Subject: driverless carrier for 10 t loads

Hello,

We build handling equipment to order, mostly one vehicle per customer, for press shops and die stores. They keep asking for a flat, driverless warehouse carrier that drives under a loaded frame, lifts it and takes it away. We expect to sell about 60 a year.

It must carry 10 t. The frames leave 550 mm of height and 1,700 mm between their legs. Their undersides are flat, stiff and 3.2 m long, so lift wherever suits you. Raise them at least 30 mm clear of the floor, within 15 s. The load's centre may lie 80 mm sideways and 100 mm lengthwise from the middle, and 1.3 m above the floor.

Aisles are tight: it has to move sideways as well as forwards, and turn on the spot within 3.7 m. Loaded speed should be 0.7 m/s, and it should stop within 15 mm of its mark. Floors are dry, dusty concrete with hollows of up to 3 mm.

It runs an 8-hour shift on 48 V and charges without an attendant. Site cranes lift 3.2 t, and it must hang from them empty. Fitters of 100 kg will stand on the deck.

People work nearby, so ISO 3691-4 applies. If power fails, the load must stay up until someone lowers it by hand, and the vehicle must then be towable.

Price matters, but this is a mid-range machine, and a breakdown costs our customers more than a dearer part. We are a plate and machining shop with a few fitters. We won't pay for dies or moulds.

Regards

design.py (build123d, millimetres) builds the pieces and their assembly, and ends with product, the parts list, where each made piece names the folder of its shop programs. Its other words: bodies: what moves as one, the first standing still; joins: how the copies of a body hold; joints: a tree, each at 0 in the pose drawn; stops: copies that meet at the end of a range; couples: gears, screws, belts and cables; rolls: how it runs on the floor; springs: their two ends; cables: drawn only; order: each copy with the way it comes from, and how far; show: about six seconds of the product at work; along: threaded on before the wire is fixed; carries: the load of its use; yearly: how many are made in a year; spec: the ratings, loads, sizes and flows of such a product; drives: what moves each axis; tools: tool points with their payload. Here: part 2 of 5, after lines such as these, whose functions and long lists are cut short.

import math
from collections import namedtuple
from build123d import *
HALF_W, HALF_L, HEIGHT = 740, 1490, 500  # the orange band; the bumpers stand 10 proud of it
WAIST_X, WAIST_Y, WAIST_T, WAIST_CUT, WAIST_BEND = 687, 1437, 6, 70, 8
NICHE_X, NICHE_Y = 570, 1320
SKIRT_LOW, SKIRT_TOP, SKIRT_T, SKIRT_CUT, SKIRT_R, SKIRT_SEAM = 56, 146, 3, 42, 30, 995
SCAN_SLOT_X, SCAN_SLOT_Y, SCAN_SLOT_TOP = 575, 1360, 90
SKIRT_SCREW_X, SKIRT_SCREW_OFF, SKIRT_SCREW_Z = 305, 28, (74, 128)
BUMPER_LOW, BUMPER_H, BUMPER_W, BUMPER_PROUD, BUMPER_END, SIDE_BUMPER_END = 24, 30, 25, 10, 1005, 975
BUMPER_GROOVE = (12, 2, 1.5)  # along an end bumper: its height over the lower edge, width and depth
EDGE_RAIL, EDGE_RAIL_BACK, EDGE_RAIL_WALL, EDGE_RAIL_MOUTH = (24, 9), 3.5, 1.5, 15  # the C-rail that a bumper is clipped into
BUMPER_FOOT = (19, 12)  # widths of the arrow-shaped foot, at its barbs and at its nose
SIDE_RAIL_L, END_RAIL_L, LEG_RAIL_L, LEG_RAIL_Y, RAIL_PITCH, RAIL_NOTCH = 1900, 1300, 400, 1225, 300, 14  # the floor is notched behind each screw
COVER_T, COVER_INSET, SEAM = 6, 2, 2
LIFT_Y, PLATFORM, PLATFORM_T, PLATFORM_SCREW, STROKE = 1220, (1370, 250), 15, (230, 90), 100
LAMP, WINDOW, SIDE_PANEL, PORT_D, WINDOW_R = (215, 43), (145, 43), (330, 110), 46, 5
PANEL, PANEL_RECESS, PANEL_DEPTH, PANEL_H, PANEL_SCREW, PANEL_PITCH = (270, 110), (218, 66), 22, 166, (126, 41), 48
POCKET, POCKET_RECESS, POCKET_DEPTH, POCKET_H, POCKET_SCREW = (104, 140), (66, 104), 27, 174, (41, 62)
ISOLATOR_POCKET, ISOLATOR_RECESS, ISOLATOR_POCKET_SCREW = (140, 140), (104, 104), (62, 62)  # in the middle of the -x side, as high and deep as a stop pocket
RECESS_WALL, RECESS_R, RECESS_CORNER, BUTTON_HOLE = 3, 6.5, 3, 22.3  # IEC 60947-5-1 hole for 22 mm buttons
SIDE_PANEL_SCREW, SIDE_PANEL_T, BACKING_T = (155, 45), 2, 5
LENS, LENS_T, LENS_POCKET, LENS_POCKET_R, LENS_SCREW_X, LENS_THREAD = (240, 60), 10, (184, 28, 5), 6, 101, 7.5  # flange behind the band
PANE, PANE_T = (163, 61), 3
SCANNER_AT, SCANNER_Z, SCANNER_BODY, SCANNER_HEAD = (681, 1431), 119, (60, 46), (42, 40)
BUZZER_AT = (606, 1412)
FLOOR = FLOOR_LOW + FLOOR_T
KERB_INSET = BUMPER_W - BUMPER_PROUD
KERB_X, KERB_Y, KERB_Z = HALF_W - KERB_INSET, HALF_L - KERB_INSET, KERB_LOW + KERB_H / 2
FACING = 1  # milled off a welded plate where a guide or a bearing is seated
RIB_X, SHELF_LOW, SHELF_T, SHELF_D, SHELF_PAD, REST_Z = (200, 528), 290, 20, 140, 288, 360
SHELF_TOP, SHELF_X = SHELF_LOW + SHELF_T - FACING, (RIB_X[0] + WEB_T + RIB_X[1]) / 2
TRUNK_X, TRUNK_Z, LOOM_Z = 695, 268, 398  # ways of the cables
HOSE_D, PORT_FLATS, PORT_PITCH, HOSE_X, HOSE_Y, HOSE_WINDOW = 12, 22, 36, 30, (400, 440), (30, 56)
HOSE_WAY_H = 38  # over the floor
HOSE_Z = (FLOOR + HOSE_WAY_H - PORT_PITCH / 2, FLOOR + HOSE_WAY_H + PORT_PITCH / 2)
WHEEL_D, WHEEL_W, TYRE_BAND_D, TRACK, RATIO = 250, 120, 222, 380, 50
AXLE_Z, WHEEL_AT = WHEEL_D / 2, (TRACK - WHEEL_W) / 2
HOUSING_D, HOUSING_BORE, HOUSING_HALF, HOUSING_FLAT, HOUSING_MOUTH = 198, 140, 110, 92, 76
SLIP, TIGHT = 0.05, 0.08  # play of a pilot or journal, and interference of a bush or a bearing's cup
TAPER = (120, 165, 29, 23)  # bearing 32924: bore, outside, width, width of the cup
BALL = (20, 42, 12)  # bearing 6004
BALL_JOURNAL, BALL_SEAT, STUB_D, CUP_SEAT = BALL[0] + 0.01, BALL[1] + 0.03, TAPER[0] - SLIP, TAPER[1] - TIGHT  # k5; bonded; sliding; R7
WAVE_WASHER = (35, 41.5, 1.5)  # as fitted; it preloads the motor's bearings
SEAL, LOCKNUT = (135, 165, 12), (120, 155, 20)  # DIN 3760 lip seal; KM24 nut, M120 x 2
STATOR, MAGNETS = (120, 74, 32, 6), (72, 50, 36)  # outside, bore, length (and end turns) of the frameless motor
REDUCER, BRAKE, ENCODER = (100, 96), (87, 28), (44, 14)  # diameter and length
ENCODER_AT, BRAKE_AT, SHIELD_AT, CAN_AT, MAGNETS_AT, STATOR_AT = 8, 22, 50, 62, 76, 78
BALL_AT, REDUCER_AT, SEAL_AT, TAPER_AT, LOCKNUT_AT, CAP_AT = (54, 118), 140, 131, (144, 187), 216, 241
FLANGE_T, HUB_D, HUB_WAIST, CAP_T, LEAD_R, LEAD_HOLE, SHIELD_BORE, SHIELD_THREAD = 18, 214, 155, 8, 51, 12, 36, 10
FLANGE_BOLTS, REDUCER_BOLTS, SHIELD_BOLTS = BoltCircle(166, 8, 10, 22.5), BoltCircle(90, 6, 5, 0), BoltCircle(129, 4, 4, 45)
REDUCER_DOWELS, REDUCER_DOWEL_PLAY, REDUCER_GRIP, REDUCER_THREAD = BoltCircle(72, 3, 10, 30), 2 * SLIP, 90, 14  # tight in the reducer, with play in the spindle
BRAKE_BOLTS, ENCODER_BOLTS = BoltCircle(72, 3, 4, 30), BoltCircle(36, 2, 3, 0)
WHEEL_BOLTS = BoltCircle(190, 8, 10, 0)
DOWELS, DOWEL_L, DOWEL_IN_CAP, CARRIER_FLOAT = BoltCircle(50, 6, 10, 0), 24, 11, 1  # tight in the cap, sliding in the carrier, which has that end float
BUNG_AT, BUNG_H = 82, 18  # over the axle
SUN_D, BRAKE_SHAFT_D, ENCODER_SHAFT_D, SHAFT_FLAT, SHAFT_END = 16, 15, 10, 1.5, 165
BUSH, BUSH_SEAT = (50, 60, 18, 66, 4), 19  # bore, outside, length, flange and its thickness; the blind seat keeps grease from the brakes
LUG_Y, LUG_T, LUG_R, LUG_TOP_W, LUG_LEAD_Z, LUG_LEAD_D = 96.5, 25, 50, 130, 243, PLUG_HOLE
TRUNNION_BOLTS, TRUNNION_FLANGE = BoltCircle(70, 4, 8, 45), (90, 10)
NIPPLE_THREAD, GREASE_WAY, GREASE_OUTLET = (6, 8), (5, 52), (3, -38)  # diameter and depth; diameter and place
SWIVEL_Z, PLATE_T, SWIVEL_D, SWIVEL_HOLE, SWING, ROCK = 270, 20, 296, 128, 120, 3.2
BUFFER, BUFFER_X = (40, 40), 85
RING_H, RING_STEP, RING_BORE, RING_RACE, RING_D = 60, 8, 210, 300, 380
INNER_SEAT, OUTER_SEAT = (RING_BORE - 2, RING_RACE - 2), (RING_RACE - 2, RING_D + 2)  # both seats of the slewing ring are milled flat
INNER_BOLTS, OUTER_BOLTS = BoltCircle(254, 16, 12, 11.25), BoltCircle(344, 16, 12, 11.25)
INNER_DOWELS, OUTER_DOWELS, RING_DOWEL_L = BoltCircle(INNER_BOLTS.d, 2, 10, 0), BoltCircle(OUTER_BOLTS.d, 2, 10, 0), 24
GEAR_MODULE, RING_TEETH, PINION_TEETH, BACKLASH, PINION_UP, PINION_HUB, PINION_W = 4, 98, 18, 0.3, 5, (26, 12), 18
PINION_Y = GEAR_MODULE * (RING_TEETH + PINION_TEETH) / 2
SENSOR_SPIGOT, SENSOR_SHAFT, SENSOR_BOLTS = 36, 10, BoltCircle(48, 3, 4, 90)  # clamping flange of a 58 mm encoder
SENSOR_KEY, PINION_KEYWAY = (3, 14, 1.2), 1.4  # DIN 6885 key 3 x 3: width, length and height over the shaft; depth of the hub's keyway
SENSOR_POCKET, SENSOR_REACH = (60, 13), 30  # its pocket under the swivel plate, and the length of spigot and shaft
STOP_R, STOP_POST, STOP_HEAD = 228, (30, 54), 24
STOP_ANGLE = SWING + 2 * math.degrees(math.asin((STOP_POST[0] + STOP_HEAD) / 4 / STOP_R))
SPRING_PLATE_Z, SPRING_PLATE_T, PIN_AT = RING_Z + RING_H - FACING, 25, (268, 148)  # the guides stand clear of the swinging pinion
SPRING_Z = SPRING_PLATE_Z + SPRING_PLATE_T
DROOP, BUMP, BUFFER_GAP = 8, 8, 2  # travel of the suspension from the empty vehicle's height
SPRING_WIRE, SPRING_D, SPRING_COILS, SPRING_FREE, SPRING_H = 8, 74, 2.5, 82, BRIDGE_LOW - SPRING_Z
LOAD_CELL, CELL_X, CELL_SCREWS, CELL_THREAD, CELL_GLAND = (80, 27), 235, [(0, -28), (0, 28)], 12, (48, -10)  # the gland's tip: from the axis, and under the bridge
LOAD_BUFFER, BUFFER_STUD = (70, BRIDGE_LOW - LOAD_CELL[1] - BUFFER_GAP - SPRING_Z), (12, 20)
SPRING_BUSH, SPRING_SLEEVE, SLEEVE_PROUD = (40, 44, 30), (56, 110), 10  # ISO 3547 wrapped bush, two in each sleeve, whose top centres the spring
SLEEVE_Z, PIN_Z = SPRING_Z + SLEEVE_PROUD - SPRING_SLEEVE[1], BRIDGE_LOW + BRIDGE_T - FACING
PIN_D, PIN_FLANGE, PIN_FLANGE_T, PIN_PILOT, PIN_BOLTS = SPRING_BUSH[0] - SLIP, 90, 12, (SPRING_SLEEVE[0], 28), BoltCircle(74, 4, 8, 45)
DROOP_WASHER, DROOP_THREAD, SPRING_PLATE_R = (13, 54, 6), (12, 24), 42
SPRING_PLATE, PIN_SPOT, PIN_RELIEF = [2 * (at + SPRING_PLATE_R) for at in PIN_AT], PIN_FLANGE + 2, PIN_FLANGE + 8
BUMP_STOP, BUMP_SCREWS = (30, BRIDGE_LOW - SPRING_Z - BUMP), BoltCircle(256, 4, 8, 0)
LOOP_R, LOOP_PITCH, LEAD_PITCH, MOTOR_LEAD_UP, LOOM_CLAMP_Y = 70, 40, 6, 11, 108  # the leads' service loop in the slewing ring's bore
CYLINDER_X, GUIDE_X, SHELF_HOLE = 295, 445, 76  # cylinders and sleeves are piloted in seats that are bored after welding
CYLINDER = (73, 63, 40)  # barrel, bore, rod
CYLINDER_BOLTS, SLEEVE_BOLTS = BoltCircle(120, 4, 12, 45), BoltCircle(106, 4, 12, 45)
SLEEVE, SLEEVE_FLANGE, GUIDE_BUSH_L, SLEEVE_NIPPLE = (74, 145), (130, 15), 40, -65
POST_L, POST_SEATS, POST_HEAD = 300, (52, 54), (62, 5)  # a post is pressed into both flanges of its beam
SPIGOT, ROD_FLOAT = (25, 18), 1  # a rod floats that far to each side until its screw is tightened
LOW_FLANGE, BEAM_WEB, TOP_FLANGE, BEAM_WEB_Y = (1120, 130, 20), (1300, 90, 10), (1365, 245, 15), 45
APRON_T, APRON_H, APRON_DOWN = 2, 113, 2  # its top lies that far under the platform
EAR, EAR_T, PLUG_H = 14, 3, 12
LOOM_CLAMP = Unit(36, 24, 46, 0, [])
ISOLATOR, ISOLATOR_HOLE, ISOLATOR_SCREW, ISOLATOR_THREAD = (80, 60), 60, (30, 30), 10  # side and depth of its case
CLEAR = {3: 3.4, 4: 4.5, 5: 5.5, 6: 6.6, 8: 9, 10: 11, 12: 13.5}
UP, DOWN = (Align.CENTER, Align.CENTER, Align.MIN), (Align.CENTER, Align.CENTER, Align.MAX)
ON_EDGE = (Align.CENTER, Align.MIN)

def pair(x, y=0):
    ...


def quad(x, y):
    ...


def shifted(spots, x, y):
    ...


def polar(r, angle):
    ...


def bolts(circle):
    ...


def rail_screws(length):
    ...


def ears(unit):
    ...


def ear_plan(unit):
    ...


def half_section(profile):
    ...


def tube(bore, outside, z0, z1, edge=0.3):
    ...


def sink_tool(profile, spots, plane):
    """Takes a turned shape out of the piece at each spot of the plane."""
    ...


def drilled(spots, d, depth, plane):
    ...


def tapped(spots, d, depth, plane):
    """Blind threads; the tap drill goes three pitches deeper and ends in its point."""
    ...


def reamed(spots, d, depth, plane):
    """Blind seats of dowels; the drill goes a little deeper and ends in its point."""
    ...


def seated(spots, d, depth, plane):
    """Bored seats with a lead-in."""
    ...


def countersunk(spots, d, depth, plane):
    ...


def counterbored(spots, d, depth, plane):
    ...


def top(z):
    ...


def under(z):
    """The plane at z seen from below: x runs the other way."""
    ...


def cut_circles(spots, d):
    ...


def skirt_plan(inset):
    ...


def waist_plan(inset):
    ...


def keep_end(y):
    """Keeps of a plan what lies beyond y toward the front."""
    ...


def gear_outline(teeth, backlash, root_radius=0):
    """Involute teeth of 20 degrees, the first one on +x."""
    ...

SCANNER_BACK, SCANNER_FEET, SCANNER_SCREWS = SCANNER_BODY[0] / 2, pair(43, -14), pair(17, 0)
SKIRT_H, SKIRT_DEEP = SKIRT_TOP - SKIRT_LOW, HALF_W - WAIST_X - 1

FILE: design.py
SKIRT_END_Y, SKIRT_HOLE = SKIRT_SEAM + SEAM / 2, 7


def make_side_skirt():
    """An angle, open toward the waist; its origin is the middle of the lower outer edge."""
    with BuildPart() as skirt:
        with BuildSketch(Plane.XZ) as section:
            Polygon((0, 0), (0, SKIRT_H), (-SKIRT_DEEP, SKIRT_H), (-SKIRT_DEEP, SKIRT_H - SKIRT_T), (-SKIRT_T, SKIRT_H - SKIRT_T), (-SKIRT_T, 0), align=None)
            fillet(section.vertices().sort_by_distance((-SKIRT_T, SKIRT_H - SKIRT_T))[0], SKIRT_T)
            fillet(section.vertices().sort_by_distance((0, SKIRT_H))[0], 2 * SKIRT_T)
        extrude(amount=SKIRT_SEAM - SEAM / 2, both=True)
        drilled([spot for z in SKIRT_SCREW_Z for spot in pair(SKIRT_SEAM - SKIRT_SCREW_OFF, z - SKIRT_LOW)], SKIRT_HOLE, SKIRT_T, Plane.YZ)
    return skirt.part


def make_end_skirt():
    """Bent round both corners; the slot at one of them lets the low scanner look out."""
    with BuildPart() as skirt:
        with BuildSketch():
            add(skirt_plan(0))
            add(skirt_plan(SKIRT_T), mode=Mode.SUBTRACT)
            keep_end(SKIRT_END_Y)
        extrude(amount=SKIRT_H - SKIRT_T)
        with Locations((-SCAN_SLOT_X, -SCAN_SLOT_Y)):
            Box(HALF_W, HALF_W, SCAN_SLOT_TOP - SKIRT_LOW, align=(Align.MAX, Align.MAX, Align.MIN), mode=Mode.SUBTRACT)
        for h in (z - SKIRT_LOW for z in SKIRT_SCREW_Z):
            drilled(pair(SKIRT_SCREW_X, h), SKIRT_HOLE, SKIRT_T, Plane.XZ.offset(HALF_L))
            drilled([(-SKIRT_SEAM - SKIRT_SCREW_OFF, h)], SKIRT_HOLE, 2 * HALF_W, Plane.YZ.offset(HALF_W))
    return skirt.part


def make_skirt_top():
    """Welded on an end skirt; it is also the floor of the niche."""
    with BuildPart() as plate:
        with BuildSketch():
            add(skirt_plan(0))
            add(waist_plan(-1), mode=Mode.SUBTRACT)
            with Locations((NICHE_X + 1, -NICHE_Y - 1)):
                RectangleRounded(HALF_W - NICHE_X - 36, HALF_L - NICHE_Y - 36, WAIST_BEND, align=(Align.MIN, Align.MAX))
            keep_end(SKIRT_END_Y)
            cut_circles([(SCANNER_AT[0], -SCANNER_AT[1])], SCANNER_BODY[0])
            cut_circles([(BUZZER_AT[0], -BUZZER_AT[1])], 22)
        extrude(amount=SKIRT_T)
    return plate.part


def rail_bar(length, under_lips, on_back):
    """A C-section along x, with its back on z = 0; its hollow has those two widths."""
    (high, deep), lips = EDGE_RAIL, EDGE_RAIL[1] - EDGE_RAIL_WALL
    upper = [(high, 0), (high, deep), (EDGE_RAIL_MOUTH, deep), (EDGE_RAIL_MOUTH, lips), (under_lips, lips), (on_back, EDGE_RAIL_BACK)]
    with BuildPart() as bar:
        with BuildSketch(Plane.YZ):
            Polygon(*[(width / 2, z) for width, z in upper], *[(-width / 2, z) for width, z in upper[::-1]], align=None)
        extrude(amount=length / 2, both=True)
    return bar.part


def edge_rail(length):
    """Bought with its safety edge, cut and drilled."""
    inside = EDGE_RAIL[0] - 2 * EDGE_RAIL_WALL
    with BuildPart() as rail:
        add(rail_bar(length, inside, inside))
        countersunk(rail_screws(length), 5, EDGE_RAIL_BACK, top(EDGE_RAIL_BACK))
    return rail.part


def make_side_rail():
    return edge_rail(SIDE_RAIL_L)


def make_end_rail():
    return edge_rail(END_RAIL_L)


def make_leg_rail():
    return edge_rail(LEG_RAIL_L)


def cut_foot(length, spot, normal):
    """Takes a rail's room out of a bumper's back, and leaves the foot that lies behind its lips."""
    add(rail_bar(length + 2, *BUMPER_FOOT).moved(facing((*spot, BUMPER_H / 2), normal)), mode=Mode.SUBTRACT)


def make_end_bumper():
    """Safety edge with a groove along its face, bought formed to the end of the vehicle; its legs slide into their rails, and then its middle snaps into the end rail."""
    height, width, depth = BUMPER_GROOVE
    run_out = LEG_RAIL_Y - LEG_RAIL_L / 2 - BUMPER_END
    with BuildPart() as edge:
        extrude(skirt_plan(-BUMPER_PROUD), amount=BUMPER_H)
        fillet(edge.edges().filter_by(Axis.Z, reverse=True), 7)
        with BuildSketch(top(height)):
            add(skirt_plan(-BUMPER_PROUD - 1))
            add(skirt_plan(depth - BUMPER_PROUD), mode=Mode.SUBTRACT)
        extrude(amount=width / 2, both=True, mode=Mode.SUBTRACT)
        extrude(skirt_plan(KERB_INSET), amount=BUMPER_H, mode=Mode.SUBTRACT)
        with BuildSketch():
            outer, inner = HALF_W + BUMPER_PROUD + 1, HALF_W - 2
            right = [(outer, -BUMPER_END - 35), (inner, -BUMPER_END), (0, -BUMPER_END)]
            Polygon((outer, -2 * HALF_L), *right, *[(-x, y) for x, y in right[1::-1]], (-outer, -2 * HALF_L), align=None)
        extrude(amount=BUMPER_H, mode=Mode.INTERSECT)
        cut_foot(END_RAIL_L, (0, -KERB_Y), (0, -1))
        for s in (1, -1):
            cut_foot(LEG_RAIL_L + 2 * run_out, (s * KERB_X, run_out - LEG_RAIL_Y), (s, 0))
    return edge.part


def make_side_bumper():
    """Straight safety edge with slanted end caps."""
    with BuildPart() as edge:
        with BuildSketch():
            Polygon((0, -SIDE_BUMPER_END), (12, -SIDE_BUMPER_END), (BUMPER_W, 60 - SIDE_BUMPER_END), (BUMPER_W, SIDE_BUMPER_END - 60), (12, SIDE_BUMPER_END), (0, SIDE_BUMPER_END), align=None)
        extrude(amount=BUMPER_H)
        fillet(edge.edges().filter_by(Axis.Y).group_by(Axis.X)[-1], 5)
        cut_foot(SIDE_RAIL_L, (0, 0), (1, 0))
    return edge.part


def make_side_panel():
    """Inspection panel in front of a wheel module."""
    with BuildPart() as panel:
        with BuildSketch():
            RectangleRounded(SIDE_PANEL[0] - 2, SIDE_PANEL[1] - 2, WINDOW_R)
            cut_circles(quad(*SIDE_PANEL_SCREW), CLEAR[4])
        extrude(amount=SIDE_PANEL_T)
    return panel.part


END_GLAZING, SIDE_GLAZING = 9, 2  # how far a window reaches into the band


def lamp_lens(reach):
    """Fills a long window from behind; the lamp board is screwed over the pocket in its back."""
    with BuildPart() as lens:
        with BuildSketch():
            RectangleRounded(*LENS, WINDOW_R)
        extrude(amount=-LENS_T)
        with BuildSketch():
            RectangleRounded(LAMP[0] - 1, LAMP[1] - 1, WINDOW_R)
        extrude(amount=reach)
        with BuildSketch(top(-LENS_T)):
            RectangleRounded(*LENS_POCKET[:2], LENS_POCKET_R)
        extrude(amount=LENS_POCKET[2], mode=Mode.SUBTRACT)
        tapped(pair(LENS_SCREW_X), 3, LENS_THREAD, under(-LENS_T))
    return lens.part


def make_end_lens():
    return lamp_lens(END_GLAZING)


def make_side_lens():
    return lamp_lens(SIDE_GLAZING)


def make_end_window():
    with BuildPart() as window:
        with BuildSketch():
            RectangleRounded(*PANE, WINDOW_R)
        extrude(amount=-PANE_T)
        with BuildSketch():
            RectangleRounded(WINDOW[0] - 1, WINDOW[1] - 1, WINDOW_R)
        extrude(amount=END_GLAZING)
    return window.part


def make_side_window():
    with BuildPart() as window:
        with BuildSketch():
            RectangleRounded(*PANE, WINDOW_R)
        extrude(amount=PANE_T)
    return window.part


def recess(flange, hollow, depth, screws, thread, *holes):
    """A flanged tray that sinks buttons below the band's face, which is z = 0; holes: the spots and diameter of each lot in its floor."""
    with BuildPart() as tray:
        with BuildSketch():
            RectangleRounded(*flange, RECESS_CORNER)
            cut_circles(quad(*screws), CLEAR[thread])
        extrude(amount=RECESS_WALL)
        with BuildSketch():
            RectangleRounded(*[size + 2 * RECESS_WALL for size in hollow], RECESS_R + RECESS_WALL)
        extrude(amount=-depth - RECESS_WALL)
        with BuildSketch(top(-depth)):
            RectangleRounded(*hollow, RECESS_R)
        extrude(amount=depth + RECESS_WALL, mode=Mode.SUBTRACT)
        for spots, d in holes:
            drilled(spots, d, RECESS_WALL, top(-depth))
    return tray.part


PANEL_FITTINGS = [((k - 1.5) * PANEL_PITCH, 0) for k in range(4)]


def make_control_panel():
    return recess(PANEL, PANEL_RECESS, PANEL_DEPTH, PANEL_SCREW, 5, (PANEL_FITTINGS, BUTTON_HOLE))


def make_stop_pocket():
    return recess(POCKET, POCKET_RECESS, POCKET_DEPTH, POCKET_SCREW, 4, ([(0, 0)], BUTTON_HOLE))


def make_isolator_pocket():
    return recess(ISOLATOR_POCKET, ISOLATOR_RECESS, POCKET_DEPTH, ISOLATOR_POCKET_SCREW, 4, ([(0, 0)], ISOLATOR_HOLE), (quad(*ISOLATOR_SCREW), CLEAR[5]))


FITTING_THREAD, FITTING_L, LEGEND_T = 22, 28, 1.5  # M22 x 1 barrel behind a button
FITTING_TAIL = [(0, -FITTING_L), (16, -FITTING_L), (16, -16), (FITTING_THREAD, -16, 1), (FITTING_THREAD, 0)]


def make_stop_button():
    with BuildPart() as button:
        revolve(half_section([*FITTING_TAIL, (30, 0), (30, 8), (22, 8), (22, 14), (40, 16), (40, 24), (32, 27), (0, 28)]), Axis.Z)
    return button.part


def make_legend_ring():
    with BuildPart() as ring:
        revolve(half_section(tube(BUTTON_HOLE, 60, 0, LEGEND_T)), Axis.Z)
    return ring.part


def make_push_button():
    with BuildPart() as button:
        revolve(half_section([*FITTING_TAIL, (30, 0), (30, 14, 1.5), (25, 14), (25, 17, 1), (0, 17)]), Axis.Z)
    return button.part


def make_socket():
    """Round socket under its screw cap."""
    with BuildPart() as socket:
        revolve(half_section([*FITTING_TAIL, (32, 0), (32, 3), (26, 3), (26, 7), (30, 7), (30, 19, 2), (8, 19), (8, 22), (0, 22)]), Axis.Z)
    return socket.part


def make_panel_nut():
    with BuildPart() as nut:
        with BuildSketch():
            RegularPolygon(13.5, 6, major_radius=False)
            Circle(FITTING_THREAD / 2, mode=Mode.SUBTRACT)
        extrude(amount=5)
    return nut.part


def make_buzzer():
    with BuildPart() as buzzer:
        revolve(half_section([(0, -9), (FITTING_THREAD, -9, 1), (FITTING_THREAD, 0), (33, 0), (33, 52, 2), (10, 52), (10, 49), (0, 49)]), Axis.Z)
    return buzzer.part


SONAR_L = 24


def make_sonar():
    """Ultrasonic sensor in a holder that is bonded behind a port."""
    with BuildPart() as sensor:
        revolve(half_section([(0, -SONAR_L), (12, -SONAR_L), (12, -16), (32, -16, 1), (32, -2), (58, -2), (58, 0), (PORT_D - 1, 0), (PORT_D - 1, 5, 1), (22, 5), (16, 3), (14, 5), (0, 5)]), Axis.Z)
    return sensor.part


SCANNER_PLUG = 8  # gland of its fixed lead


def make_scanner():
    """Laser scanner; it looks along +y, and is screwed on from behind."""
    (side, high), (head_d, head_h) = SCANNER_BODY, SCANNER_HEAD
    back = Plane.XZ.offset(SCANNER_BACK)
    with BuildPart() as scanner:
        with BuildSketch():
            RectangleRounded(side, side, 6)
        extrude(amount=high / 2, both=True)
        revolve(half_section([(0, 0), (side - 4, 0), (side - 4, high / 2 + 8, 2), (head_d, high / 2 + 8), (head_d - 2, high / 2 + 6 + head_h, 2), (0, high / 2 + 6 + head_h)]), Axis.Z)
        with BuildSketch(back):
            Circle(6)
        extrude(amount=SCANNER_PLUG)
        drilled(SCANNER_SCREWS, 4, 8, back)
    return scanner.part


STAND_T, SCANNER_FOOT, SCANNER_UPRIGHT, SCANNER_SHOULDER, SCANNER_PLUG_HOLE = 5, (104, 28), (52, 96), 30, 18


def make_scanner_bracket():
    """An angle under and behind a scanner, with the scanner's axis as its origin."""
    t, back = STAND_T, -SCANNER_BACK
    with BuildPart() as bracket:
        with BuildSketch(Plane.YZ) as section:
            Polygon((back - t, 0), (back + SCANNER_FOOT[1], 0), (back + SCANNER_FOOT[1], t), (back, t), (back, SCANNER_UPRIGHT[1]), (back - t, SCANNER_UPRIGHT[1]), align=None)
            fillet(section.vertices().sort_by_distance((back, t))[0], t)
            fillet(section.vertices().sort_by_distance((back - t, 0))[0], 2 * t)
        extrude(amount=SCANNER_FOOT[0] / 2, both=True)
        with BuildSketch(Plane.XZ):
            with Locations(*pair(SCANNER_FOOT[0] / 2 + SCANNER_UPRIGHT[0] / 2, SCANNER_SHOULDER)):
                Rectangle(SCANNER_FOOT[0], SCANNER_UPRIGHT[1], align=ON_EDGE)
        extrude(amount=SCANNER_BACK + t, mode=Mode.SUBTRACT)
        rear = Plane.XZ.offset(SCANNER_BACK + t)
        drilled(shifted(SCANNER_SCREWS, 0, SCANNER_Z - FLOOR), CLEAR[4], t, rear)
        drilled([(0, SCANNER_Z - FLOOR)], SCANNER_PLUG_HOLE, t, rear)
        drilled(SCANNER_FEET, 5, t, top(t))
    return bracket.part


# ---------------------------------------------------------------- wheel drive (z runs outward along the axle)
CAN_L, WEB_AT, SEAT_AT = HOUSING_HALF - CAN_AT, REDUCER_AT - HOUSING_HALF, BALL_AT[1] - HOUSING_HALF
JOURNAL_AT, THREAD_AT = TAPER_AT[0] - HOUSING_HALF, LOCKNUT_AT - HOUSING_HALF
SPINDLE_L, SPINDLE_FLANGE, RELIEF = THREAD_AT + LOCKNUT[2] + 2, 190, (116, 5)
SPINDLE = [
    (STATOR[0], -CAN_L, 0.8), (HOUSING_BORE - 2, -CAN_L, 0.5), (HOUSING_BORE - 2, -17), (HOUSING_BORE - SLIP, -15), (HOUSING_BORE - SLIP, 0),
    (SPINDLE_FLANGE, 0, 1), (SPINDLE_FLANGE, FLANGE_T, 1), (SEAL[0], FLANGE_T), (SEAL[0], JOURNAL_AT, 1), (STUB_D, JOURNAL_AT),
    (STUB_D, THREAD_AT - RELIEF[1]), (RELIEF[0], THREAD_AT - RELIEF[1]), (RELIEF[0], THREAD_AT), (STUB_D, THREAD_AT), (STUB_D, SPINDLE_L, 1.5),
    (REDUCER[0], SPINDLE_L, 1), (REDUCER[0], WEB_AT), (SHIELD_BORE, WEB_AT), (SHIELD_BORE, SEAT_AT + BALL[2]), (BALL_SEAT, SEAT_AT + BALL[2]), (BALL_SEAT, SEAT_AT, 0.5),
    (STATOR[0] - 6, SEAT_AT), (STATOR[0] - 6, 0), (STATOR[0], 0)]
SHIELD_T, SHIELD_L = CAN_AT - SHIELD_AT, BALL_AT[0] + BALL[2] - SHIELD_AT
SHIELD_FLOOR = SHIELD_L - BALL[2] - WAVE_WASHER[2]
END_SHIELD = [(SHIELD_BORE, 0, 0.5), (HOUSING_BORE - 2, 0, 0.5), (HOUSING_BORE - 2, SHIELD_T), (STATOR[0] - SLIP, SHIELD_T), (STATOR[0] - SLIP, SHIELD_L, 0.8),
              (BALL_SEAT, SHIELD_L, 0.5), (BALL_SEAT, SHIELD_FLOOR), (SHIELD_BORE, SHIELD_FLOOR)]
ROTOR_SHAFT = [(d, at - ENCODER_AT, *edge) for d, at, *edge in [
    (0, ENCODER_AT + 2), (ENCODER_SHAFT_D - SLIP, ENCODER_AT + 2, 0.5), (ENCODER_SHAFT_D - SLIP, BRAKE_AT + 2), (BRAKE_SHAFT_D - SLIP, BRAKE_AT + 2, 0.5), (BRAKE_SHAFT_D - SLIP, SHIELD_AT),
    (BALL_JOURNAL, SHIELD_AT, 0.8), (BALL_JOURNAL, BALL_AT[0] + BALL[2]), (25, BALL_AT[0] + BALL[2]), (25, MAGNETS_AT - 4), (MAGNETS[1] + 6, MAGNETS_AT - 4, 0.5), (MAGNETS[1] + 6, MAGNETS_AT),
    (MAGNETS[1] - SLIP, MAGNETS_AT), (MAGNETS[1] - SLIP, MAGNETS_AT + MAGNETS[2], 0.8), (25, MAGNETS_AT + MAGNETS[2]), (25, BALL_AT[1]), (BALL_JOURNAL, BALL_AT[1]),
    (BALL_JOURNAL, BALL_AT[1] + BALL[2] + 2, 0.8), (SUN_D - SLIP, BALL_AT[1] + BALL[2] + 2), (SUN_D - SLIP, SHAFT_END, 0.8), (0, SHAFT_END)]]
SHAFT_FLATS = [(ENCODER_SHAFT_D, ENCODER_AT + 2, BRAKE_AT + 2), (BRAKE_SHAFT_D, BRAKE_AT + 2, SHIELD_AT - 2), (SUN_D, REDUCER_AT - 2, SHAFT_END)]  # diameter, from, to
CUP_AT = TAPER_AT[0] + TAPER[2] - WHEEL_AT, TAPER_AT[1] - WHEEL_AT
WHEEL_HUB = [(CUP_SEAT, 0, 1), (HUB_D, 0, 1), (HUB_D, WHEEL_W, 1), (CUP_SEAT, WHEEL_W, 1), (CUP_SEAT, CUP_AT[1]), (HUB_WAIST, CUP_AT[1]), (HUB_WAIST, CUP_AT[0]), (CUP_SEAT, CUP_AT[0])]
CAP_SPIGOT = WHEEL_AT + WHEEL_W - CAP_AT
DRIVE_CAP = [(0, 0), (CUP_SEAT - SLIP, 0, 1), (CUP_SEAT - SLIP, CAP_SPIGOT), (HUB_D - 2, CAP_SPIGOT), (HUB_D - 2, CAP_SPIGOT + CAP_T, 1), (0, CAP_SPIGOT + CAP_T)]
AXLE_HOUSING = tube(HOUSING_BORE, HOUSING_D, -HOUSING_HALF, HOUSING_HALF, 1)


def make_axle_housing():
    """Thick tube that joins two spindles and rocks on the trunnions; cables enter at the top."""
    with BuildPart() as housing:
        revolve(half_section(AXLE_HOUSING), Axis.Z)
        Box(2 * HOUSING_FLAT, HOUSING_D + 2, 2 * HOUSING_HALF + 2, mode=Mode.INTERSECT)
        for s in (1, -1):
            seated([(0, 0)], BUSH[1], BUSH_SEAT, Plane((s * HOUSING_FLAT, 0, 0), z_dir=(s, 0, 0)))
        drilled([(0, 0)], HOUSING_MOUTH, HOUSING_D / 2, Plane((0, HOUSING_D / 2, 0), z_dir=(0, 1, 0)))
        for end in (top(HOUSING_HALF), under(-HOUSING_HALF)):
            tapped(bolts(FLANGE_BOLTS), FLANGE_BOLTS.thread, 22, end)
    return housing.part


def make_spindle():
    """Motor can on one side of its flange, hollow stub axle for the reducer and the hub on the other."""
    with BuildPart() as spindle:
        revolve(half_section(SPINDLE), Axis.Z)
        counterbored(bolts(FLANGE_BOLTS), FLANGE_BOLTS.thread, FLANGE_T, top(FLANGE_T))
        drilled(bolts(REDUCER_BOLTS), REDUCER_BOLTS.thread, REDUCER_THREAD, top(WEB_AT))
        drilled(bolts(REDUCER_BOLTS), CLEAR[REDUCER_BOLTS.thread], WEB_AT - SEAT_AT - REDUCER_THREAD, under(SEAT_AT))
        drilled(bolts(REDUCER_DOWELS), REDUCER_DOWELS.thread + REDUCER_DOWEL_PLAY, WEB_AT - SEAT_AT, top(WEB_AT))
        tapped(bolts(SHIELD_BOLTS), SHIELD_BOLTS.thread, SHIELD_THREAD, under(-CAN_L))
    return spindle.part


def make_end_shield():
    with BuildPart() as shield:
        revolve(half_section(END_SHIELD), Axis.Z)
        drilled(bolts(SHIELD_BOLTS), CLEAR[SHIELD_BOLTS.thread], SHIELD_T, top(SHIELD_T))
        drilled(bolts(BRAKE_BOLTS), BRAKE_BOLTS.thread, SHIELD_L, top(SHIELD_L))
        drilled([(0, LEAD_R)], LEAD_HOLE, SHIELD_L, top(SHIELD_L))  # for the motor's lead
    return shield.part


def make_rotor_shaft():
    """Its flats drive the encoder's disc, the brake and the sun."""
    with BuildPart() as shaft:
        revolve(half_section(ROTOR_SHAFT), Axis.Z)
        for d, start, end in SHAFT_FLATS:
            with Locations((0, d / 2 - SHAFT_FLAT, start - ENCODER_AT)):
                Box(d, d, end - start, align=(Align.CENTER, Align.MIN, Align.MIN), mode=Mode.SUBTRACT)
    return shaft.part


def d_bore(d):
    with BuildSketch() as bore:
        Circle(d / 2)
        with Locations((0, d / 2 - SHAFT_FLAT + SLIP)):
            Rectangle(d, d, align=ON_EDGE, mode=Mode.SUBTRACT)
    return bore.sketch


def make_stator():
    outside, bore, length, turns = STATOR
    with BuildPart() as stator:
        revolve(half_section([(bore, 0), (bore + 4, 0), (bore + 4, -turns, 2), (outside - 8, -turns, 2), (outside - 8, 0), (outside - SLIP, 0), (outside - SLIP, length),
                              (outside - 8, length), (outside - 8, length + turns, 2), (bore + 4, length + turns, 2), (bore + 4, length), (bore, length)]), Axis.Z)
    return stator.part


def make_magnet_rotor():
    with BuildPart() as rotor:
        revolve(half_section(tube(MAGNETS[1], MAGNETS[0], 0, MAGNETS[2])), Axis.Z)
    return rotor.part


def make_ball_inner():
    with BuildPart() as ring:
        revolve(half_section(tube(BALL[0], 27, 0, BALL[2])), Axis.Z)
    return ring.part


def make_ball_outer():
    with BuildPart() as ring:
        revolve(half_section(tube(27.1, BALL[1], 0, BALL[2])), Axis.Z)
    return ring.part


BRAKE_LEAD, ENCODER_LEAD = (17, 46, 5), (-16, 26, 5)  # top of the socket on each


def axle_leads(s):
    """Where the motor's, brake's and encoder's leads of one side go down into the axle housing, each with its diameter."""
    return [((s * 13, 0), 10), ((s * (BRAKE_AT + BRAKE_LEAD[2]), s * BRAKE_LEAD[0]), 5), ((s * (ENCODER_AT + ENCODER_LEAD[2]), s * ENCODER_LEAD[0]), 5)]


def make_bung():
    """Split insert, squeezed as fitted: it seals the housing's mouth and grips each lead."""
    with BuildPart() as bung:
        revolve(half_section([(0, 0), (HOUSING_MOUTH, 0, 1), (HOUSING_MOUTH, BUNG_H), (0, BUNG_H)]), Axis.Z)
        for spot, d in axle_leads(1) + axle_leads(-1):
            drilled([spot], d, BUNG_H, top(BUNG_H))
    return bung.part


def make_brake():
    """Spring-applied brake: magnet body, armature and friction plate."""
    d, length = BRAKE
    with BuildPart() as brake:
        revolve(half_section([(26, 0), (d, 0, 1), (d, length), (26, length), (26, length - 2.9), (62, length - 2.9), (62, length - 9.1), (26, length - 9.1)]), Axis.Z)
        with Locations(BRAKE_LEAD):
            Box(9, 12, 8, align=(Align.CENTER, Align.MAX, Align.CENTER))
        drilled(bolts(BRAKE_BOLTS), CLEAR[BRAKE_BOLTS.thread], length, top(length))
        drilled(bolts(ENCODER_BOLTS), ENCODER_BOLTS.thread, 8, under(0))
    return brake.part


def make_brake_disc():
    length = BRAKE[1]
    with BuildPart() as disc:
        revolve(half_section([(0, 8), (24, 8), (24, length - 9), (60, length - 9), (60, length - 3), (0, length - 3)]), Axis.Z)
        extrude(d_bore(BRAKE_SHAFT_D), amount=length, mode=Mode.SUBTRACT)
    return disc.part

def make_motor_encoder():
    d, length = ENCODER
    with BuildPart() as case:
        revolve(half_section([(0, 0), (d, 0, 1), (d, length), (26.2, length), (26.2, 1.5), (0, 1.5)]), Axis.Z)
        with Locations(ENCODER_LEAD):
            Box(8, 16, 8, align=(Align.CENTER, Align.MAX, Align.CENTER))
        drilled(bolts(ENCODER_BOLTS), CLEAR[ENCODER_BOLTS.thread], length, top(length))
    return case.part


def make_encoder_disc():
    with BuildPart() as disc:
        revolve(half_section([(0, 2), (26, 2), (26, 5), (16, 5), (16, ENCODER[1] + 2), (0, ENCODER[1] + 2)]), Axis.Z)
        extrude(d_bore(ENCODER_SHAFT_D), amount=ENCODER[1] + 2, mode=Mode.SUBTRACT)
    return disc.part


REDUCER_WALL, CARRIER_D, CARRIER_L, SUN_L = 18, 80, CAP_AT - CARRIER_FLOAT - REDUCER_AT, 52


def make_reducer_ring():
    """Case of the planetary reducer, which is its ring gear; the heads of its screws lie on the step at its outer end."""
    d, length = REDUCER
    with BuildPart() as case:
        revolve(half_section([(30.2, 0), (d - SLIP, 0, 1), (d - SLIP, REDUCER_GRIP, 0.5), (CARRIER_D, REDUCER_GRIP), (CARRIER_D, length, 1), (68.2, length), (68.2, length - 12),
                              (CARRIER_D + 0.2, length - 12), (CARRIER_D + 0.2, REDUCER_WALL), (30.2, REDUCER_WALL)]), Axis.Z)
        drilled(bolts(REDUCER_BOLTS), CLEAR[REDUCER_BOLTS.thread], REDUCER_GRIP, top(REDUCER_GRIP))
        drilled(bolts(REDUCER_DOWELS), REDUCER_DOWELS.thread, DOWEL_L / 2, top(DOWEL_L / 2))
    return case.part


def make_reducer_sun():
    with BuildPart() as sun:
        revolve(half_section([(0, 0), (30, 0, 0.5), (30, REDUCER_WALL + 0.1), (36, REDUCER_WALL + 0.1), (36, 30), (16, 30), (16, SUN_L, 0.5), (0, SUN_L)]), Axis.Z)
        extrude(d_bore(SUN_D), amount=SHAFT_END - REDUCER_AT + 2, mode=Mode.SUBTRACT)
    return sun.part


def make_reducer_carrier():
    """Both stages of planets with their carrier, and the output flange."""
    shoulder = REDUCER[1] - 12.1
    with BuildPart() as carrier:
        revolve(half_section([(36.4, REDUCER_WALL + 0.1), (CARRIER_D, REDUCER_WALL + 0.1), (CARRIER_D, shoulder), (68, shoulder), (68, CARRIER_L, 1), (0, CARRIER_L),
                              (0, SUN_L + 0.1), (16.4, SUN_L + 0.1), (16.4, 30.1), (36.4, 30.1)]), Axis.Z)
        drilled(bolts(DOWELS), DOWELS.thread + 2 * SLIP, DOWEL_L - DOWEL_IN_CAP + CARRIER_FLOAT, top(CARRIER_L))
    return carrier.part


def make_taper_cone():
    """Inner ring with its rollers; the wide end is at z = 0."""
    bore, _, width, _ = TAPER
    with BuildPart() as cone:
        revolve(half_section([(bore, 0, 1), (143, 0), (155.8, 5), (146.2, width), (bore, width, 1)]), Axis.Z)
    return cone.part


def make_taper_cup():
    _, outside, width, cup = TAPER
    with BuildPart() as ring:
        revolve(half_section([(155.5, width - cup), (outside, width - cup, 0.5), (outside, width, 1), (146.3, width)]), Axis.Z)
    return ring.part


def make_hub_seal():
    bore, outside, width = SEAL
    with BuildPart() as seal:
        revolve(half_section([(bore + 3, 0), (outside, 0, 0.5), (outside, width, 1), (outside - 6, width), (outside - 6, 3), (bore + 8, 3), (bore + 7, 10), (bore, 9), (bore, 8)]), Axis.Z)
    return seal.part


def make_locknut():
    bore, outside, width = LOCKNUT
    with BuildPart() as nut:
        revolve(half_section([(bore, 0), (138, 0), (outside, 5), (outside, width, 1), (bore, width)]), Axis.Z)
        with PolarLocations(outside / 2, 4):
            Box(10, 12, width, align=UP, mode=Mode.SUBTRACT)
    return nut.part


def make_wheel_hub():
    with BuildPart() as hub:
        revolve(half_section(WHEEL_HUB), Axis.Z)
        tapped(bolts(WHEEL_BOLTS), WHEEL_BOLTS.thread, 20, top(WHEEL_W))
    return hub.part


def make_tread():
    """The polyurethane of the press-on tyre."""
    with BuildPart() as tread:
        revolve(half_section([(TYRE_BAND_D, 0), (WHEEL_D, 0), (WHEEL_D, WHEEL_W), (TYRE_BAND_D, WHEEL_W)]), Axis.Z)
        fillet(tread.edges().filter_by(GeomType.CIRCLE).sort_by(SortBy.RADIUS)[-2:], 6)
    return tread.part


def make_tyre_band():
    """The steel band that the tread is cast on, and that grips the hub."""
    # It is bought with its bore 0.25 under the hub, and drawn stretched, nearly as it sits
    with BuildPart() as band:
        revolve(half_section([(HUB_D - TIGHT, 0, 1), (TYRE_BAND_D, 0), (TYRE_BAND_D, WHEEL_W), (HUB_D - TIGHT, WHEEL_W, 1)]), Axis.Z)
    return band.part


def make_drive_cap():
    """Closes the hub; its six dowels take the torque from the reducer's carrier, and no end load."""
    length = CAP_SPIGOT + CAP_T
    with BuildPart() as cap:
        revolve(half_section(DRIVE_CAP), Axis.Z)
        drilled(bolts(WHEEL_BOLTS), CLEAR[WHEEL_BOLTS.thread], CAP_T, top(length))
        reamed([(-x, y) for x, y in bolts(DOWELS)], DOWELS.thread, DOWEL_IN_CAP, under(0))
    return cap.part


# ---------------------------------------------------------------- rocker, swivel and suspension
BUSH_BORE = BUSH[0] + 2 * SLIP  # a bore closes by 0.06 as its bush is pressed in
TRUNNION_L = LUG_Y + LUG_T - HOUSING_FLAT + BUSH[2] - 0.5
TRUNNION = [(0, -TRUNNION_L), (BUSH[0] - SLIP, -TRUNNION_L, 1.5), (BUSH[0] - SLIP, 0), (TRUNNION_FLANGE[0], 0), (TRUNNION_FLANGE[0], TRUNNION_FLANGE[1], 1), (0, TRUNNION_FLANGE[1])]
PIN_L = PIN_Z - SLEEVE_Z + DROOP
GUIDE_PIN = [(0, -PIN_L), (PIN_D, -PIN_L, 1.5), (PIN_D, -PIN_PILOT[1] - 5), (PIN_PILOT[0] - SLIP, -PIN_PILOT[1]), (PIN_PILOT[0] - SLIP, 0, 0.6),
             (PIN_FLANGE, 0, 0.5), (PIN_FLANGE, PIN_FLANGE_T, 1), (0, PIN_FLANGE_T)]
STOP_SPOTS = [polar(STOP_R, s * STOP_ANGLE - 90) for s in (1, -1)]
LOOM_CLAMP_SCREWS = shifted(ears(LOOM_CLAMP), LOOP_R, LOOM_CLAMP_Y)
PINION_H = PINION_HUB[1] + PINION_W
PINION_BLANK = [(SENSOR_SHAFT, 0, 0.5), (PINION_HUB[0], 0, 0.5), (PINION_HUB[0], PINION_HUB[1]), (GEAR_MODULE * (PINION_TEETH + 2), PINION_HUB[1]), (GEAR_MODULE * (PINION_TEETH + 2), PINION_H), (SENSOR_SHAFT, PINION_H, 0.5)]


def flanged_bush(length):
    return [(BUSH_BORE, -length, 0.5), (BUSH[1] + TIGHT, -length, 0.8), (BUSH[1] + TIGHT, 0), (BUSH[3], 0), (BUSH[3], BUSH[4], 0.3), (BUSH_BORE, BUSH[4], 0.8)]


def make_rocker_bush():
    with BuildPart() as bush:
        revolve(half_section(flanged_bush(BUSH[2])), Axis.Z)
    return bush.part


def make_grease_nipple():
    d, depth = NIPPLE_THREAD
    with BuildPart() as nipple:
        revolve(half_section([(0, 2.5 - depth), (d, 2.5 - depth, 0.6), (d, 0), (5, 3), (4.5, 6), (6.5, 7.5), (6.5, 8.5), (4, 10.5), (0, 10.5)]), Axis.Z)
        with BuildSketch():
            RegularPolygon(3.5, 6, major_radius=False)
        extrude(amount=3)
    return nipple.part


def make_trunnion():
    """Drilled to bring grease to its bush."""
    (way_d, deep), face = GREASE_WAY, top(TRUNNION_FLANGE[1])
    with BuildPart() as pin:
        revolve(half_section(TRUNNION), Axis.Z)
        sink_tool([(0, 0), (way_d, 0), (way_d, -deep), (0, -deep - 0.3 * way_d)], [(0, 0)], face)
        drilled([(0, 0)], *NIPPLE_THREAD, face)
        drilled([(0, GREASE_OUTLET[1])], GREASE_OUTLET[0], BUSH[0] / 2, Plane.YZ.offset(BUSH[0] / 2))
        drilled(bolts(TRUNNION_BOLTS), CLEAR[TRUNNION_BOLTS.thread], TRUNNION_FLANGE[1], top(TRUNNION_FLANGE[1]))
    return pin.part


def make_fork_lug():
    """Hangs under the swivel plate; the origin is the trunnion's axis."""
    height = SWIVEL_Z - AXLE_Z
    with BuildPart() as lug:
        with BuildSketch():
            Circle(LUG_R)
            Polygon((-LUG_R, 0), (LUG_R, 0), (LUG_TOP_W / 2, height), (-LUG_TOP_W / 2, height), align=None)
            cut_circles([(0, LUG_LEAD_Z - AXLE_Z)], LUG_LEAD_D)
            cut_circles(bolts(TRUNNION_BOLTS), TRUNNION_BOLTS.thread)
        extrude(amount=LUG_T)
        seated([(0, 0)], BUSH[0], LUG_T, top(LUG_T))
    return lug.part


def ring_seat(diameters, z):
    """The section of what is milled away for the slewing ring."""
    inside, outside = diameters
    return half_section([(inside, z), (outside, z), (outside, z + FACING), (inside, z + FACING)])


def make_swivel_plate():
    """One ear carries the encoder, the other the stop post."""
    with BuildPart() as plate:
        with BuildSketch() as plan:
            Circle(SWIVEL_D / 2)
            SlotCenterPoint((0, -PINION_Y / 2), (0, -PINION_Y), 76)
            SlotCenterPoint((0, STOP_R / 2), (0, STOP_R), 56)
            fillet(plan.vertices().filter_by(lambda v: abs(math.hypot(v.X, v.Y) - SWIVEL_D / 2) < 0.01 and abs(v.Y) > 1), 20)
            cut_circles([(0, 0)], SWIVEL_HOLE)
            cut_circles([(0, -PINION_Y)], SENSOR_SPIGOT)
            cut_circles(shifted(bolts(SENSOR_BOLTS), 0, -PINION_Y), CLEAR[SENSOR_BOLTS.thread])
            cut_circles(bolts(INNER_BOLTS), INNER_BOLTS.thread)
            cut_circles(pair(BUFFER_X), 8)
        extrude(amount=PLATE_T)
        revolve(ring_seat(INNER_SEAT, PLATE_T - FACING), Axis.Z, mode=Mode.SUBTRACT)
        reamed(bolts(INNER_DOWELS), INNER_DOWELS.thread, RING_DOWEL_L / 2, top(PLATE_T - FACING))
        drilled([(0, -PINION_Y)], *SENSOR_POCKET, under(0))
    return plate.part


def make_stop_post():
    with BuildPart() as post:
        Cylinder(STOP_POST[0] / 2, STOP_POST[1], align=UP)
    return post.part


def make_buffer():
    """Rubber buffer with an M8 stud."""
    with BuildPart() as buffer:
        revolve(half_section([(0, -BUFFER[1]), (BUFFER[0], -BUFFER[1]), (BUFFER[0], 0), (8, 0), (8, PLATE_T, 0.6), (0, PLATE_T)]), Axis.Z)
    return buffer.part


def race(gap):
    """The line between the slewing ring's two rings, with the track of its balls."""
    middle = RING_H / 2
    return [(RING_RACE + gap, middle - 9), (RING_RACE + 18 + gap, middle), (RING_RACE + gap, middle + 9)]


def make_ring_inner():
    high = RING_H - RING_STEP
    with BuildPart() as ring:
        revolve(half_section([(RING_BORE, 0, 1), (RING_RACE - 8, 0), (RING_RACE, 4), *race(0), (RING_RACE, high), (RING_BORE, high, 1)]), Axis.Z)
        counterbored(bolts(INNER_BOLTS), INNER_BOLTS.thread, high, top(high))
        drilled(bolts(INNER_DOWELS), INNER_DOWELS.thread, RING_DOWEL_L / 2 + 2, under(0))
    return ring.part


def make_ring_outer():
    with BuildPart() as ring:
        extrude(gear_outline(RING_TEETH, 0).moved(Pos(0, 0, RING_STEP)), amount=32, dir=(0, 0, 1))
        with Locations((0, 0, RING_STEP)):
            Cylinder(RING_D / 2, RING_H - RING_STEP, align=UP)
        revolve(half_section([(0, 0), (RING_RACE + 0.1, 0), *race(0.1), (RING_RACE + 0.1, RING_H), (0, RING_H)]), Axis.Z, mode=Mode.SUBTRACT)
        drilled(bolts(OUTER_BOLTS), OUTER_BOLTS.thread, 24, top(RING_H))
        drilled(bolts(OUTER_DOWELS), OUTER_DOWELS.thread, RING_DOWEL_L / 2 + 2, top(RING_H))
    return ring.part


SENSOR_D, SENSOR_L, SENSOR_PLUG, SENSOR_Z = 58, 48, 42, SWIVEL_Z + SENSOR_POCKET[1]


def make_swivel_encoder():
    """Absolute encoder; its flange, z = 0, lies in a pocket under the swivel plate."""
    with BuildPart() as case:
        revolve(half_section([(0, -SENSOR_L), (SENSOR_D, -SENSOR_L, 2), (SENSOR_D, 0), (SENSOR_SPIGOT - SLIP, 0), (SENSOR_SPIGOT - SLIP, 10, 0.5), (SENSOR_SHAFT + 0.1, 10), (SENSOR_SHAFT + 0.1, -10),
                              (30.2, -10), (30.2, -16.2), (0, -16.2)]), Axis.Z)
        with BuildSketch(Plane.XZ.offset(-SENSOR_D / 2 + 3)):
            with Locations((0, LUG_LEAD_Z - SENSOR_Z)):
                Circle(6)
        extrude(amount=SENSOR_D / 2 - 3 - SENSOR_PLUG)
        drilled(bolts(SENSOR_BOLTS), SENSOR_BOLTS.thread, 8, top(0))
    return case.part


def make_swivel_encoder_shaft():
    """With its key, which drives the pinion; the set screw on the flat only keeps the pinion's height."""
    width, length, proud = SENSOR_KEY
    with BuildPart() as shaft:
        revolve(half_section([(0, -16.1), (30, -16.1), (30, -10.1), (SENSOR_SHAFT - 0.03, -10.1), (SENSOR_SHAFT - 0.03, SENSOR_REACH, 0.5), (0, SENSOR_REACH)]), Axis.Z)
        with Locations((0, 1 - SENSOR_SHAFT / 2, 12)):
            Box(SENSOR_SHAFT, SENSOR_SHAFT, SENSOR_REACH, align=(Align.CENTER, Align.MAX, Align.MIN), mode=Mode.SUBTRACT)
        with BuildSketch(Plane.YZ):
            with Locations((0, SENSOR_REACH - 2 - length / 2)):
                SlotOverall(length, width, rotation=90)
        extrude(amount=SENSOR_SHAFT / 2 + proud)
    return shaft.part


def make_pinion():
    with BuildPart() as pinion:
        revolve(half_section(PINION_BLANK), Axis.Z)
        with BuildSketch(top(PINION_HUB[1])):
            Circle(GEAR_MODULE * PINION_TEETH)
            add(gear_outline(PINION_TEETH, BACKLASH, 2), mode=Mode.SUBTRACT)
        extrude(amount=PINION_W, mode=Mode.SUBTRACT)
        Box(SENSOR_SHAFT / 2 + PINION_KEYWAY, SENSOR_KEY[0], PINION_H, align=(Align.MIN, Align.CENTER, Align.MIN), mode=Mode.SUBTRACT)
        drilled([(0, PINION_HUB[1] / 2)], 4, PINION_HUB[0] / 2, Plane.XZ.offset(PINION_HUB[0] / 2))
    return pinion.part


def make_spring_plate():
    """A guide sleeve is welded into each corner from below, so that its spring stands on the flat."""
    with BuildPart() as plate:
        with BuildSketch():
            RectangleRounded(*SPRING_PLATE, SPRING_PLATE_R)
            cut_circles([(0, 0)], RING_BORE)
            cut_circles(bolts(OUTER_BOLTS), CLEAR[OUTER_BOLTS.thread])
            cut_circles(quad(*PIN_AT), SPRING_SLEEVE[0] + 0.2)
            cut_circles(bolts(BUMP_SCREWS), CLEAR[BUMP_SCREWS.thread])
            cut_circles(STOP_SPOTS, 16)
            cut_circles(pair(CELL_X), BUFFER_STUD[0])
        extrude(amount=SPRING_PLATE_T)
        revolve(ring_seat(OUTER_SEAT, 0), Axis.Z, mode=Mode.SUBTRACT)
        reamed(bolts(OUTER_DOWELS), OUTER_DOWELS.thread, RING_DOWEL_L / 2, under(FACING))
        tapped(LOOM_CLAMP_SCREWS, 5, 10, top(SPRING_PLATE_T))
    return plate.part


def make_spring_sleeve():
    """Tube that is bored after welding; at full droop it lies on the washer under its pin."""
    bore, (outside, length) = SPRING_BUSH[1], SPRING_SLEEVE
    with BuildPart() as sleeve:
        revolve(half_section([(bore, 0, 0.8), (outside, 0), (outside, length), (bore, length, 0.8)]), Axis.Z)
    return sleeve.part


def make_spring_bush():
    """Steel-backed and lined with PTFE, so that it runs dry; as pressed in."""
    bore, outside, length = SPRING_BUSH
    with BuildPart() as bush:
        revolve(half_section(tube(bore + SLIP, outside + TIGHT / 2, 0, length, 0.5)), Axis.Z)
    return bush.part


def loom_lanes():
    """Radius, height and diameter of a module's leads in their loop: the five thin ones, and over them both motors'."""
    return [(LOOP_R + k * LEAD_PITCH, LOOM_Z, 5) for k in range(-2, 3)] + [(LOOP_R + k * LEAD_PITCH, LOOM_Z + MOTOR_LEAD_UP, 10) for k in (-1, 1)]


def make_loom_clamp():
    """Split block that grips a module's leads on the spring plate, where their loop begins."""
    with BuildPart() as block:
        extrude(ear_plan(LOOM_CLAMP), amount=EAR_T)
        Box(*LOOM_CLAMP[:3], align=UP)
        for r, z, d in loom_lanes():
            drilled([(r - LOOP_R, z - SPRING_Z)], d, LOOM_CLAMP.width, Plane.XZ.offset(LOOM_CLAMP.width / 2))
    return block.part


def make_bump_stop():
    """Meets the bridge when the load buffers have given a fifth of their height."""
    with BuildPart() as stop:
        Cylinder(BUMP_STOP[0] / 2, BUMP_STOP[1], align=UP)
        tapped([(0, 0)], BUMP_SCREWS.thread, 18, under(0))
    return stop.part


def make_guide_pin():
    """Goes down through bridge, spring and sleeve; its flange is seated on the bridge, and its pilot reaches through to centre the spring's upper end."""
    with BuildPart() as pin:
        revolve(half_section(GUIDE_PIN), Axis.Z)
        drilled(bolts(PIN_BOLTS), CLEAR[PIN_BOLTS.thread], PIN_FLANGE_T, top(PIN_FLANGE_T))
        tapped([(0, 0)], *DROOP_THREAD, under(-PIN_L))
    return pin.part


def make_suspension_spring():
    """Coil spring with closed ends, as fitted."""
    with BuildPart() as spring:
        with BuildSketch():
            Circle(SPRING_D / 2)
            Circle(SPRING_D / 2 - SPRING_WIRE, mode=Mode.SUBTRACT)
        extrude(amount=SPRING_H)
    return spring.part


def make_load_buffer():
    """Solid polyurethane on a steel disc with a stud; it carries the payload."""
    (d, high), (thread, stud) = LOAD_BUFFER, BUFFER_STUD
    with BuildPart() as buffer:
        revolve(half_section([(0, -stud), (thread, -stud, 1), (thread, 0), (d, 0), (d, high, 2), (0, high)]), Axis.Z)
    return buffer.part


def make_load_cell():
    """Hangs under a bridge, which is its z = 0; a load buffer presses on its platen."""
    (d, high), (reach, z) = LOAD_CELL, CELL_GLAND
    with BuildPart() as cell:
        revolve(half_section([(0, -high), (d - 2, -high, 0.5), (d - 2, 6 - high), (d - 20, 6 - high), (d - 20, 7 - high), (d, 7 - high, 0.5), (d, 0, 0.5), (0, 0)]), Axis.Z)
        with BuildSketch(Plane.YZ):
            with Locations((0, z)):
                Circle(5)
        extrude(amount=-reach)
        drilled(CELL_SCREWS, 8, CELL_THREAD, top(0))
    return cell.part


# ---------------------------------------------------------------- lift
SHELF_PILOT = [(SHELF_HOLE - SLIP, -10), (SHELF_HOLE - SLIP, 0)]
GUIDE_SLEEVE = [(BUSH[1], -SLEEVE[1], 1), (SLEEVE[0], -SLEEVE[1], 1.5), (SLEEVE[0], -12), *SHELF_PILOT, (SLEEVE_FLANGE[0], 0), (*SLEEVE_FLANGE, 1), (BUSH[1], SLEEVE_FLANGE[1], 1)]
POST_D, POST_FITS = BUSH[0] - 2 * SLIP, [seat + SLIP for seat in POST_SEATS]
TOP_FLANGE_UP = LOW_FLANGE[2] + BEAM_WEB[1]
POST_NECK = TOP_FLANGE_UP + TOP_FLANGE[2] - POST_HEAD[1]
POST_TOP = POST_NECK + POST_HEAD[1] - 0.5
GUIDE_POST = [(0, -POST_L), (POST_D, -POST_L, 2), (POST_D, -2), (POST_FITS[0], 0), (POST_FITS[0], TOP_FLANGE_UP - 2), (POST_FITS[1], TOP_FLANGE_UP), (POST_FITS[1], POST_NECK),
              (POST_HEAD[0], POST_NECK), (POST_HEAD[0], POST_TOP, 0.5), (0, POST_TOP)]
BARREL_L, PISTON_AT, PISTON_H, HEAD_T, PORT_REACH, VALVE_BLOCK = 200, -185, 40, 20, 34, (44, 50, 65)
GAUGE, GAUGE_THREAD, GAUGE_Z = (22, 55), (14, 11), FLOOR + HOSE_WAY_H - SHELF_TOP  # ISO 6149 port M14 x 1.5, open to the piston


def port_plan(spots, plane, flats=PORT_FLATS):
    """The hexagons of tube fittings."""
    with BuildSketch(plane) as plan:
        with Locations(*spots):
            RegularPolygon(flats / 2, 6, major_radius=False)
    return plan.sketch


def make_cylinder_barrel():
    """Double-acting cylinder with a head flange and a wiper; the counterbalance valve and both G3/8 ports lie under its cap."""
    outside, bore, rod = CYLINDER
    gland = PISTON_AT + PISTON_H + STROKE
    with BuildPart() as barrel:
        with BuildSketch():
            RectangleRounded(110, 110, 12)
            cut_circles(bolts(CYLINDER_BOLTS), CLEAR[CYLINDER_BOLTS.thread])
        extrude(amount=HEAD_T)
        revolve(half_section([(0, -BARREL_L), (outside, -BARREL_L, 2), (outside, -12), *SHELF_PILOT, (58, 0), (58, HEAD_T + 8, 2), (0, HEAD_T + 8)]), Axis.Z)
        with Locations((0, 0, -BARREL_L)):
            Box(*VALVE_BLOCK, align=DOWN)
        extrude(port_plan([(0, z - SHELF_TOP) for z in HOSE_Z], Plane.YZ), amount=PORT_REACH)
        drilled([(0, 0)], GAUGE_THREAD[0], GAUGE_THREAD[1] + 2, Plane((-VALVE_BLOCK[0] / 2, 0, GAUGE_Z), z_dir=(-1, 0, 0)))
        revolve(half_section([(0, PISTON_AT - 2), (bore, PISTON_AT - 2), (bore, gland), (rod + 0.1, gland), (rod + 0.1, HEAD_T + 8), (0, HEAD_T + 8)]), Axis.Z, mode=Mode.SUBTRACT)
    return barrel.part


def make_pressure_sensor():
    """Reads the load on one cylinder."""
    (d, length), (thread, depth) = GAUGE, GAUGE_THREAD
    with BuildPart() as sensor:
        revolve(half_section([(0, -depth), (thread, -depth, 1), (thread, 0), (d - 1, 0), (d - 1, length - PLUG_H, 1), (12, length - PLUG_H), (12, length), (0, length)]), Axis.Z)
        extrude(port_plan([(0, 0)], top(0), d), amount=9)
    return sensor.part


def make_cylinder_rod():
    """Piston and chromed rod, with a swivelling thrust pad under the beam."""
    _, bore, rod = CYLINDER
    pad = REST_Z - SHELF_TOP
    with BuildPart() as ram:
        revolve(half_section([(0, PISTON_AT), (bore - 0.1, PISTON_AT, 1), (bore - 0.1, PISTON_AT + PISTON_H), (rod, PISTON_AT + PISTON_H), (rod, pad - 16), (56, pad - 10), (56, pad),
                              (SPIGOT[0] - SLIP, pad), (SPIGOT[0] - SLIP, pad + SPIGOT[1], 1), (0, pad + SPIGOT[1])]), Axis.Z)
        drilled([(0, 0)], 12, 26, top(pad + SPIGOT[1]))
    return ram.part


def make_guide_sleeve():
    with BuildPart() as sleeve:
        revolve(half_section(GUIDE_SLEEVE), Axis.Z)
        drilled(bolts(SLEEVE_BOLTS), CLEAR[SLEEVE_BOLTS.thread], SLEEVE_FLANGE[1], top(SLEEVE_FLANGE[1]))
        drilled([(0, SLEEVE_NIPPLE)], NIPPLE_THREAD[0], SLEEVE[0] / 2, Plane.XZ.offset(SLEEVE[0] / 2))  # grease fills the room between the bushes
    return sleeve.part


def make_guide_bush():
    with BuildPart() as bush:
        revolve(half_section(flanged_bush(GUIDE_BUSH_L)), Axis.Z)
    return bush.part


def make_guide_post():
    """Its two seats, 105 apart, take the moment of a load on the platform's edge; its head is shut in under the platform."""
    with BuildPart() as post:
        revolve(half_section(GUIDE_POST), Axis.Z)
    return post.part


def make_low_flange():
    with BuildPart() as plate:
        with BuildSketch():
            RectangleRounded(*LOW_FLANGE[:2], 10)
            cut_circles(pair(CYLINDER_X), SPIGOT[0] + 2 * ROD_FLOAT)
            cut_circles(pair(GUIDE_X), POST_SEATS[0])
        extrude(amount=LOW_FLANGE[2])
    return plate.part


def make_beam_web():
    length, height, t = BEAM_WEB
    with BuildPart() as plate:
        with BuildSketch():
            foot = LOW_FLANGE[0] / 2 - 15
            Polygon((-foot, 0), (foot, 0), (length / 2, height - 20), (length / 2, height), (-length / 2, height), (-length / 2, height - 20), align=None)
        extrude(amount=t)
    return plate.part


def make_top_flange():
    """A key reaches the rods' screws through its holes; the posts' seats are bored in line with those of the low flange."""
    seat = TOP_FLANGE[2] - POST_HEAD[1]
    with BuildPart() as plate:
        with BuildSketch():
            RectangleRounded(*TOP_FLANGE[:2], APRON_T)
            cut_circles(pair(CYLINDER_X), 45)
            cut_circles(quad(*PLATFORM_SCREW), 12)
        extrude(amount=TOP_FLANGE[2])
        drilled(pair(GUIDE_X), POST_HEAD[0] + 2, POST_HEAD[1], top(TOP_FLANGE[2]))
        seated(pair(GUIDE_X), POST_SEATS[1], seat, top(seat))
    return plate.part
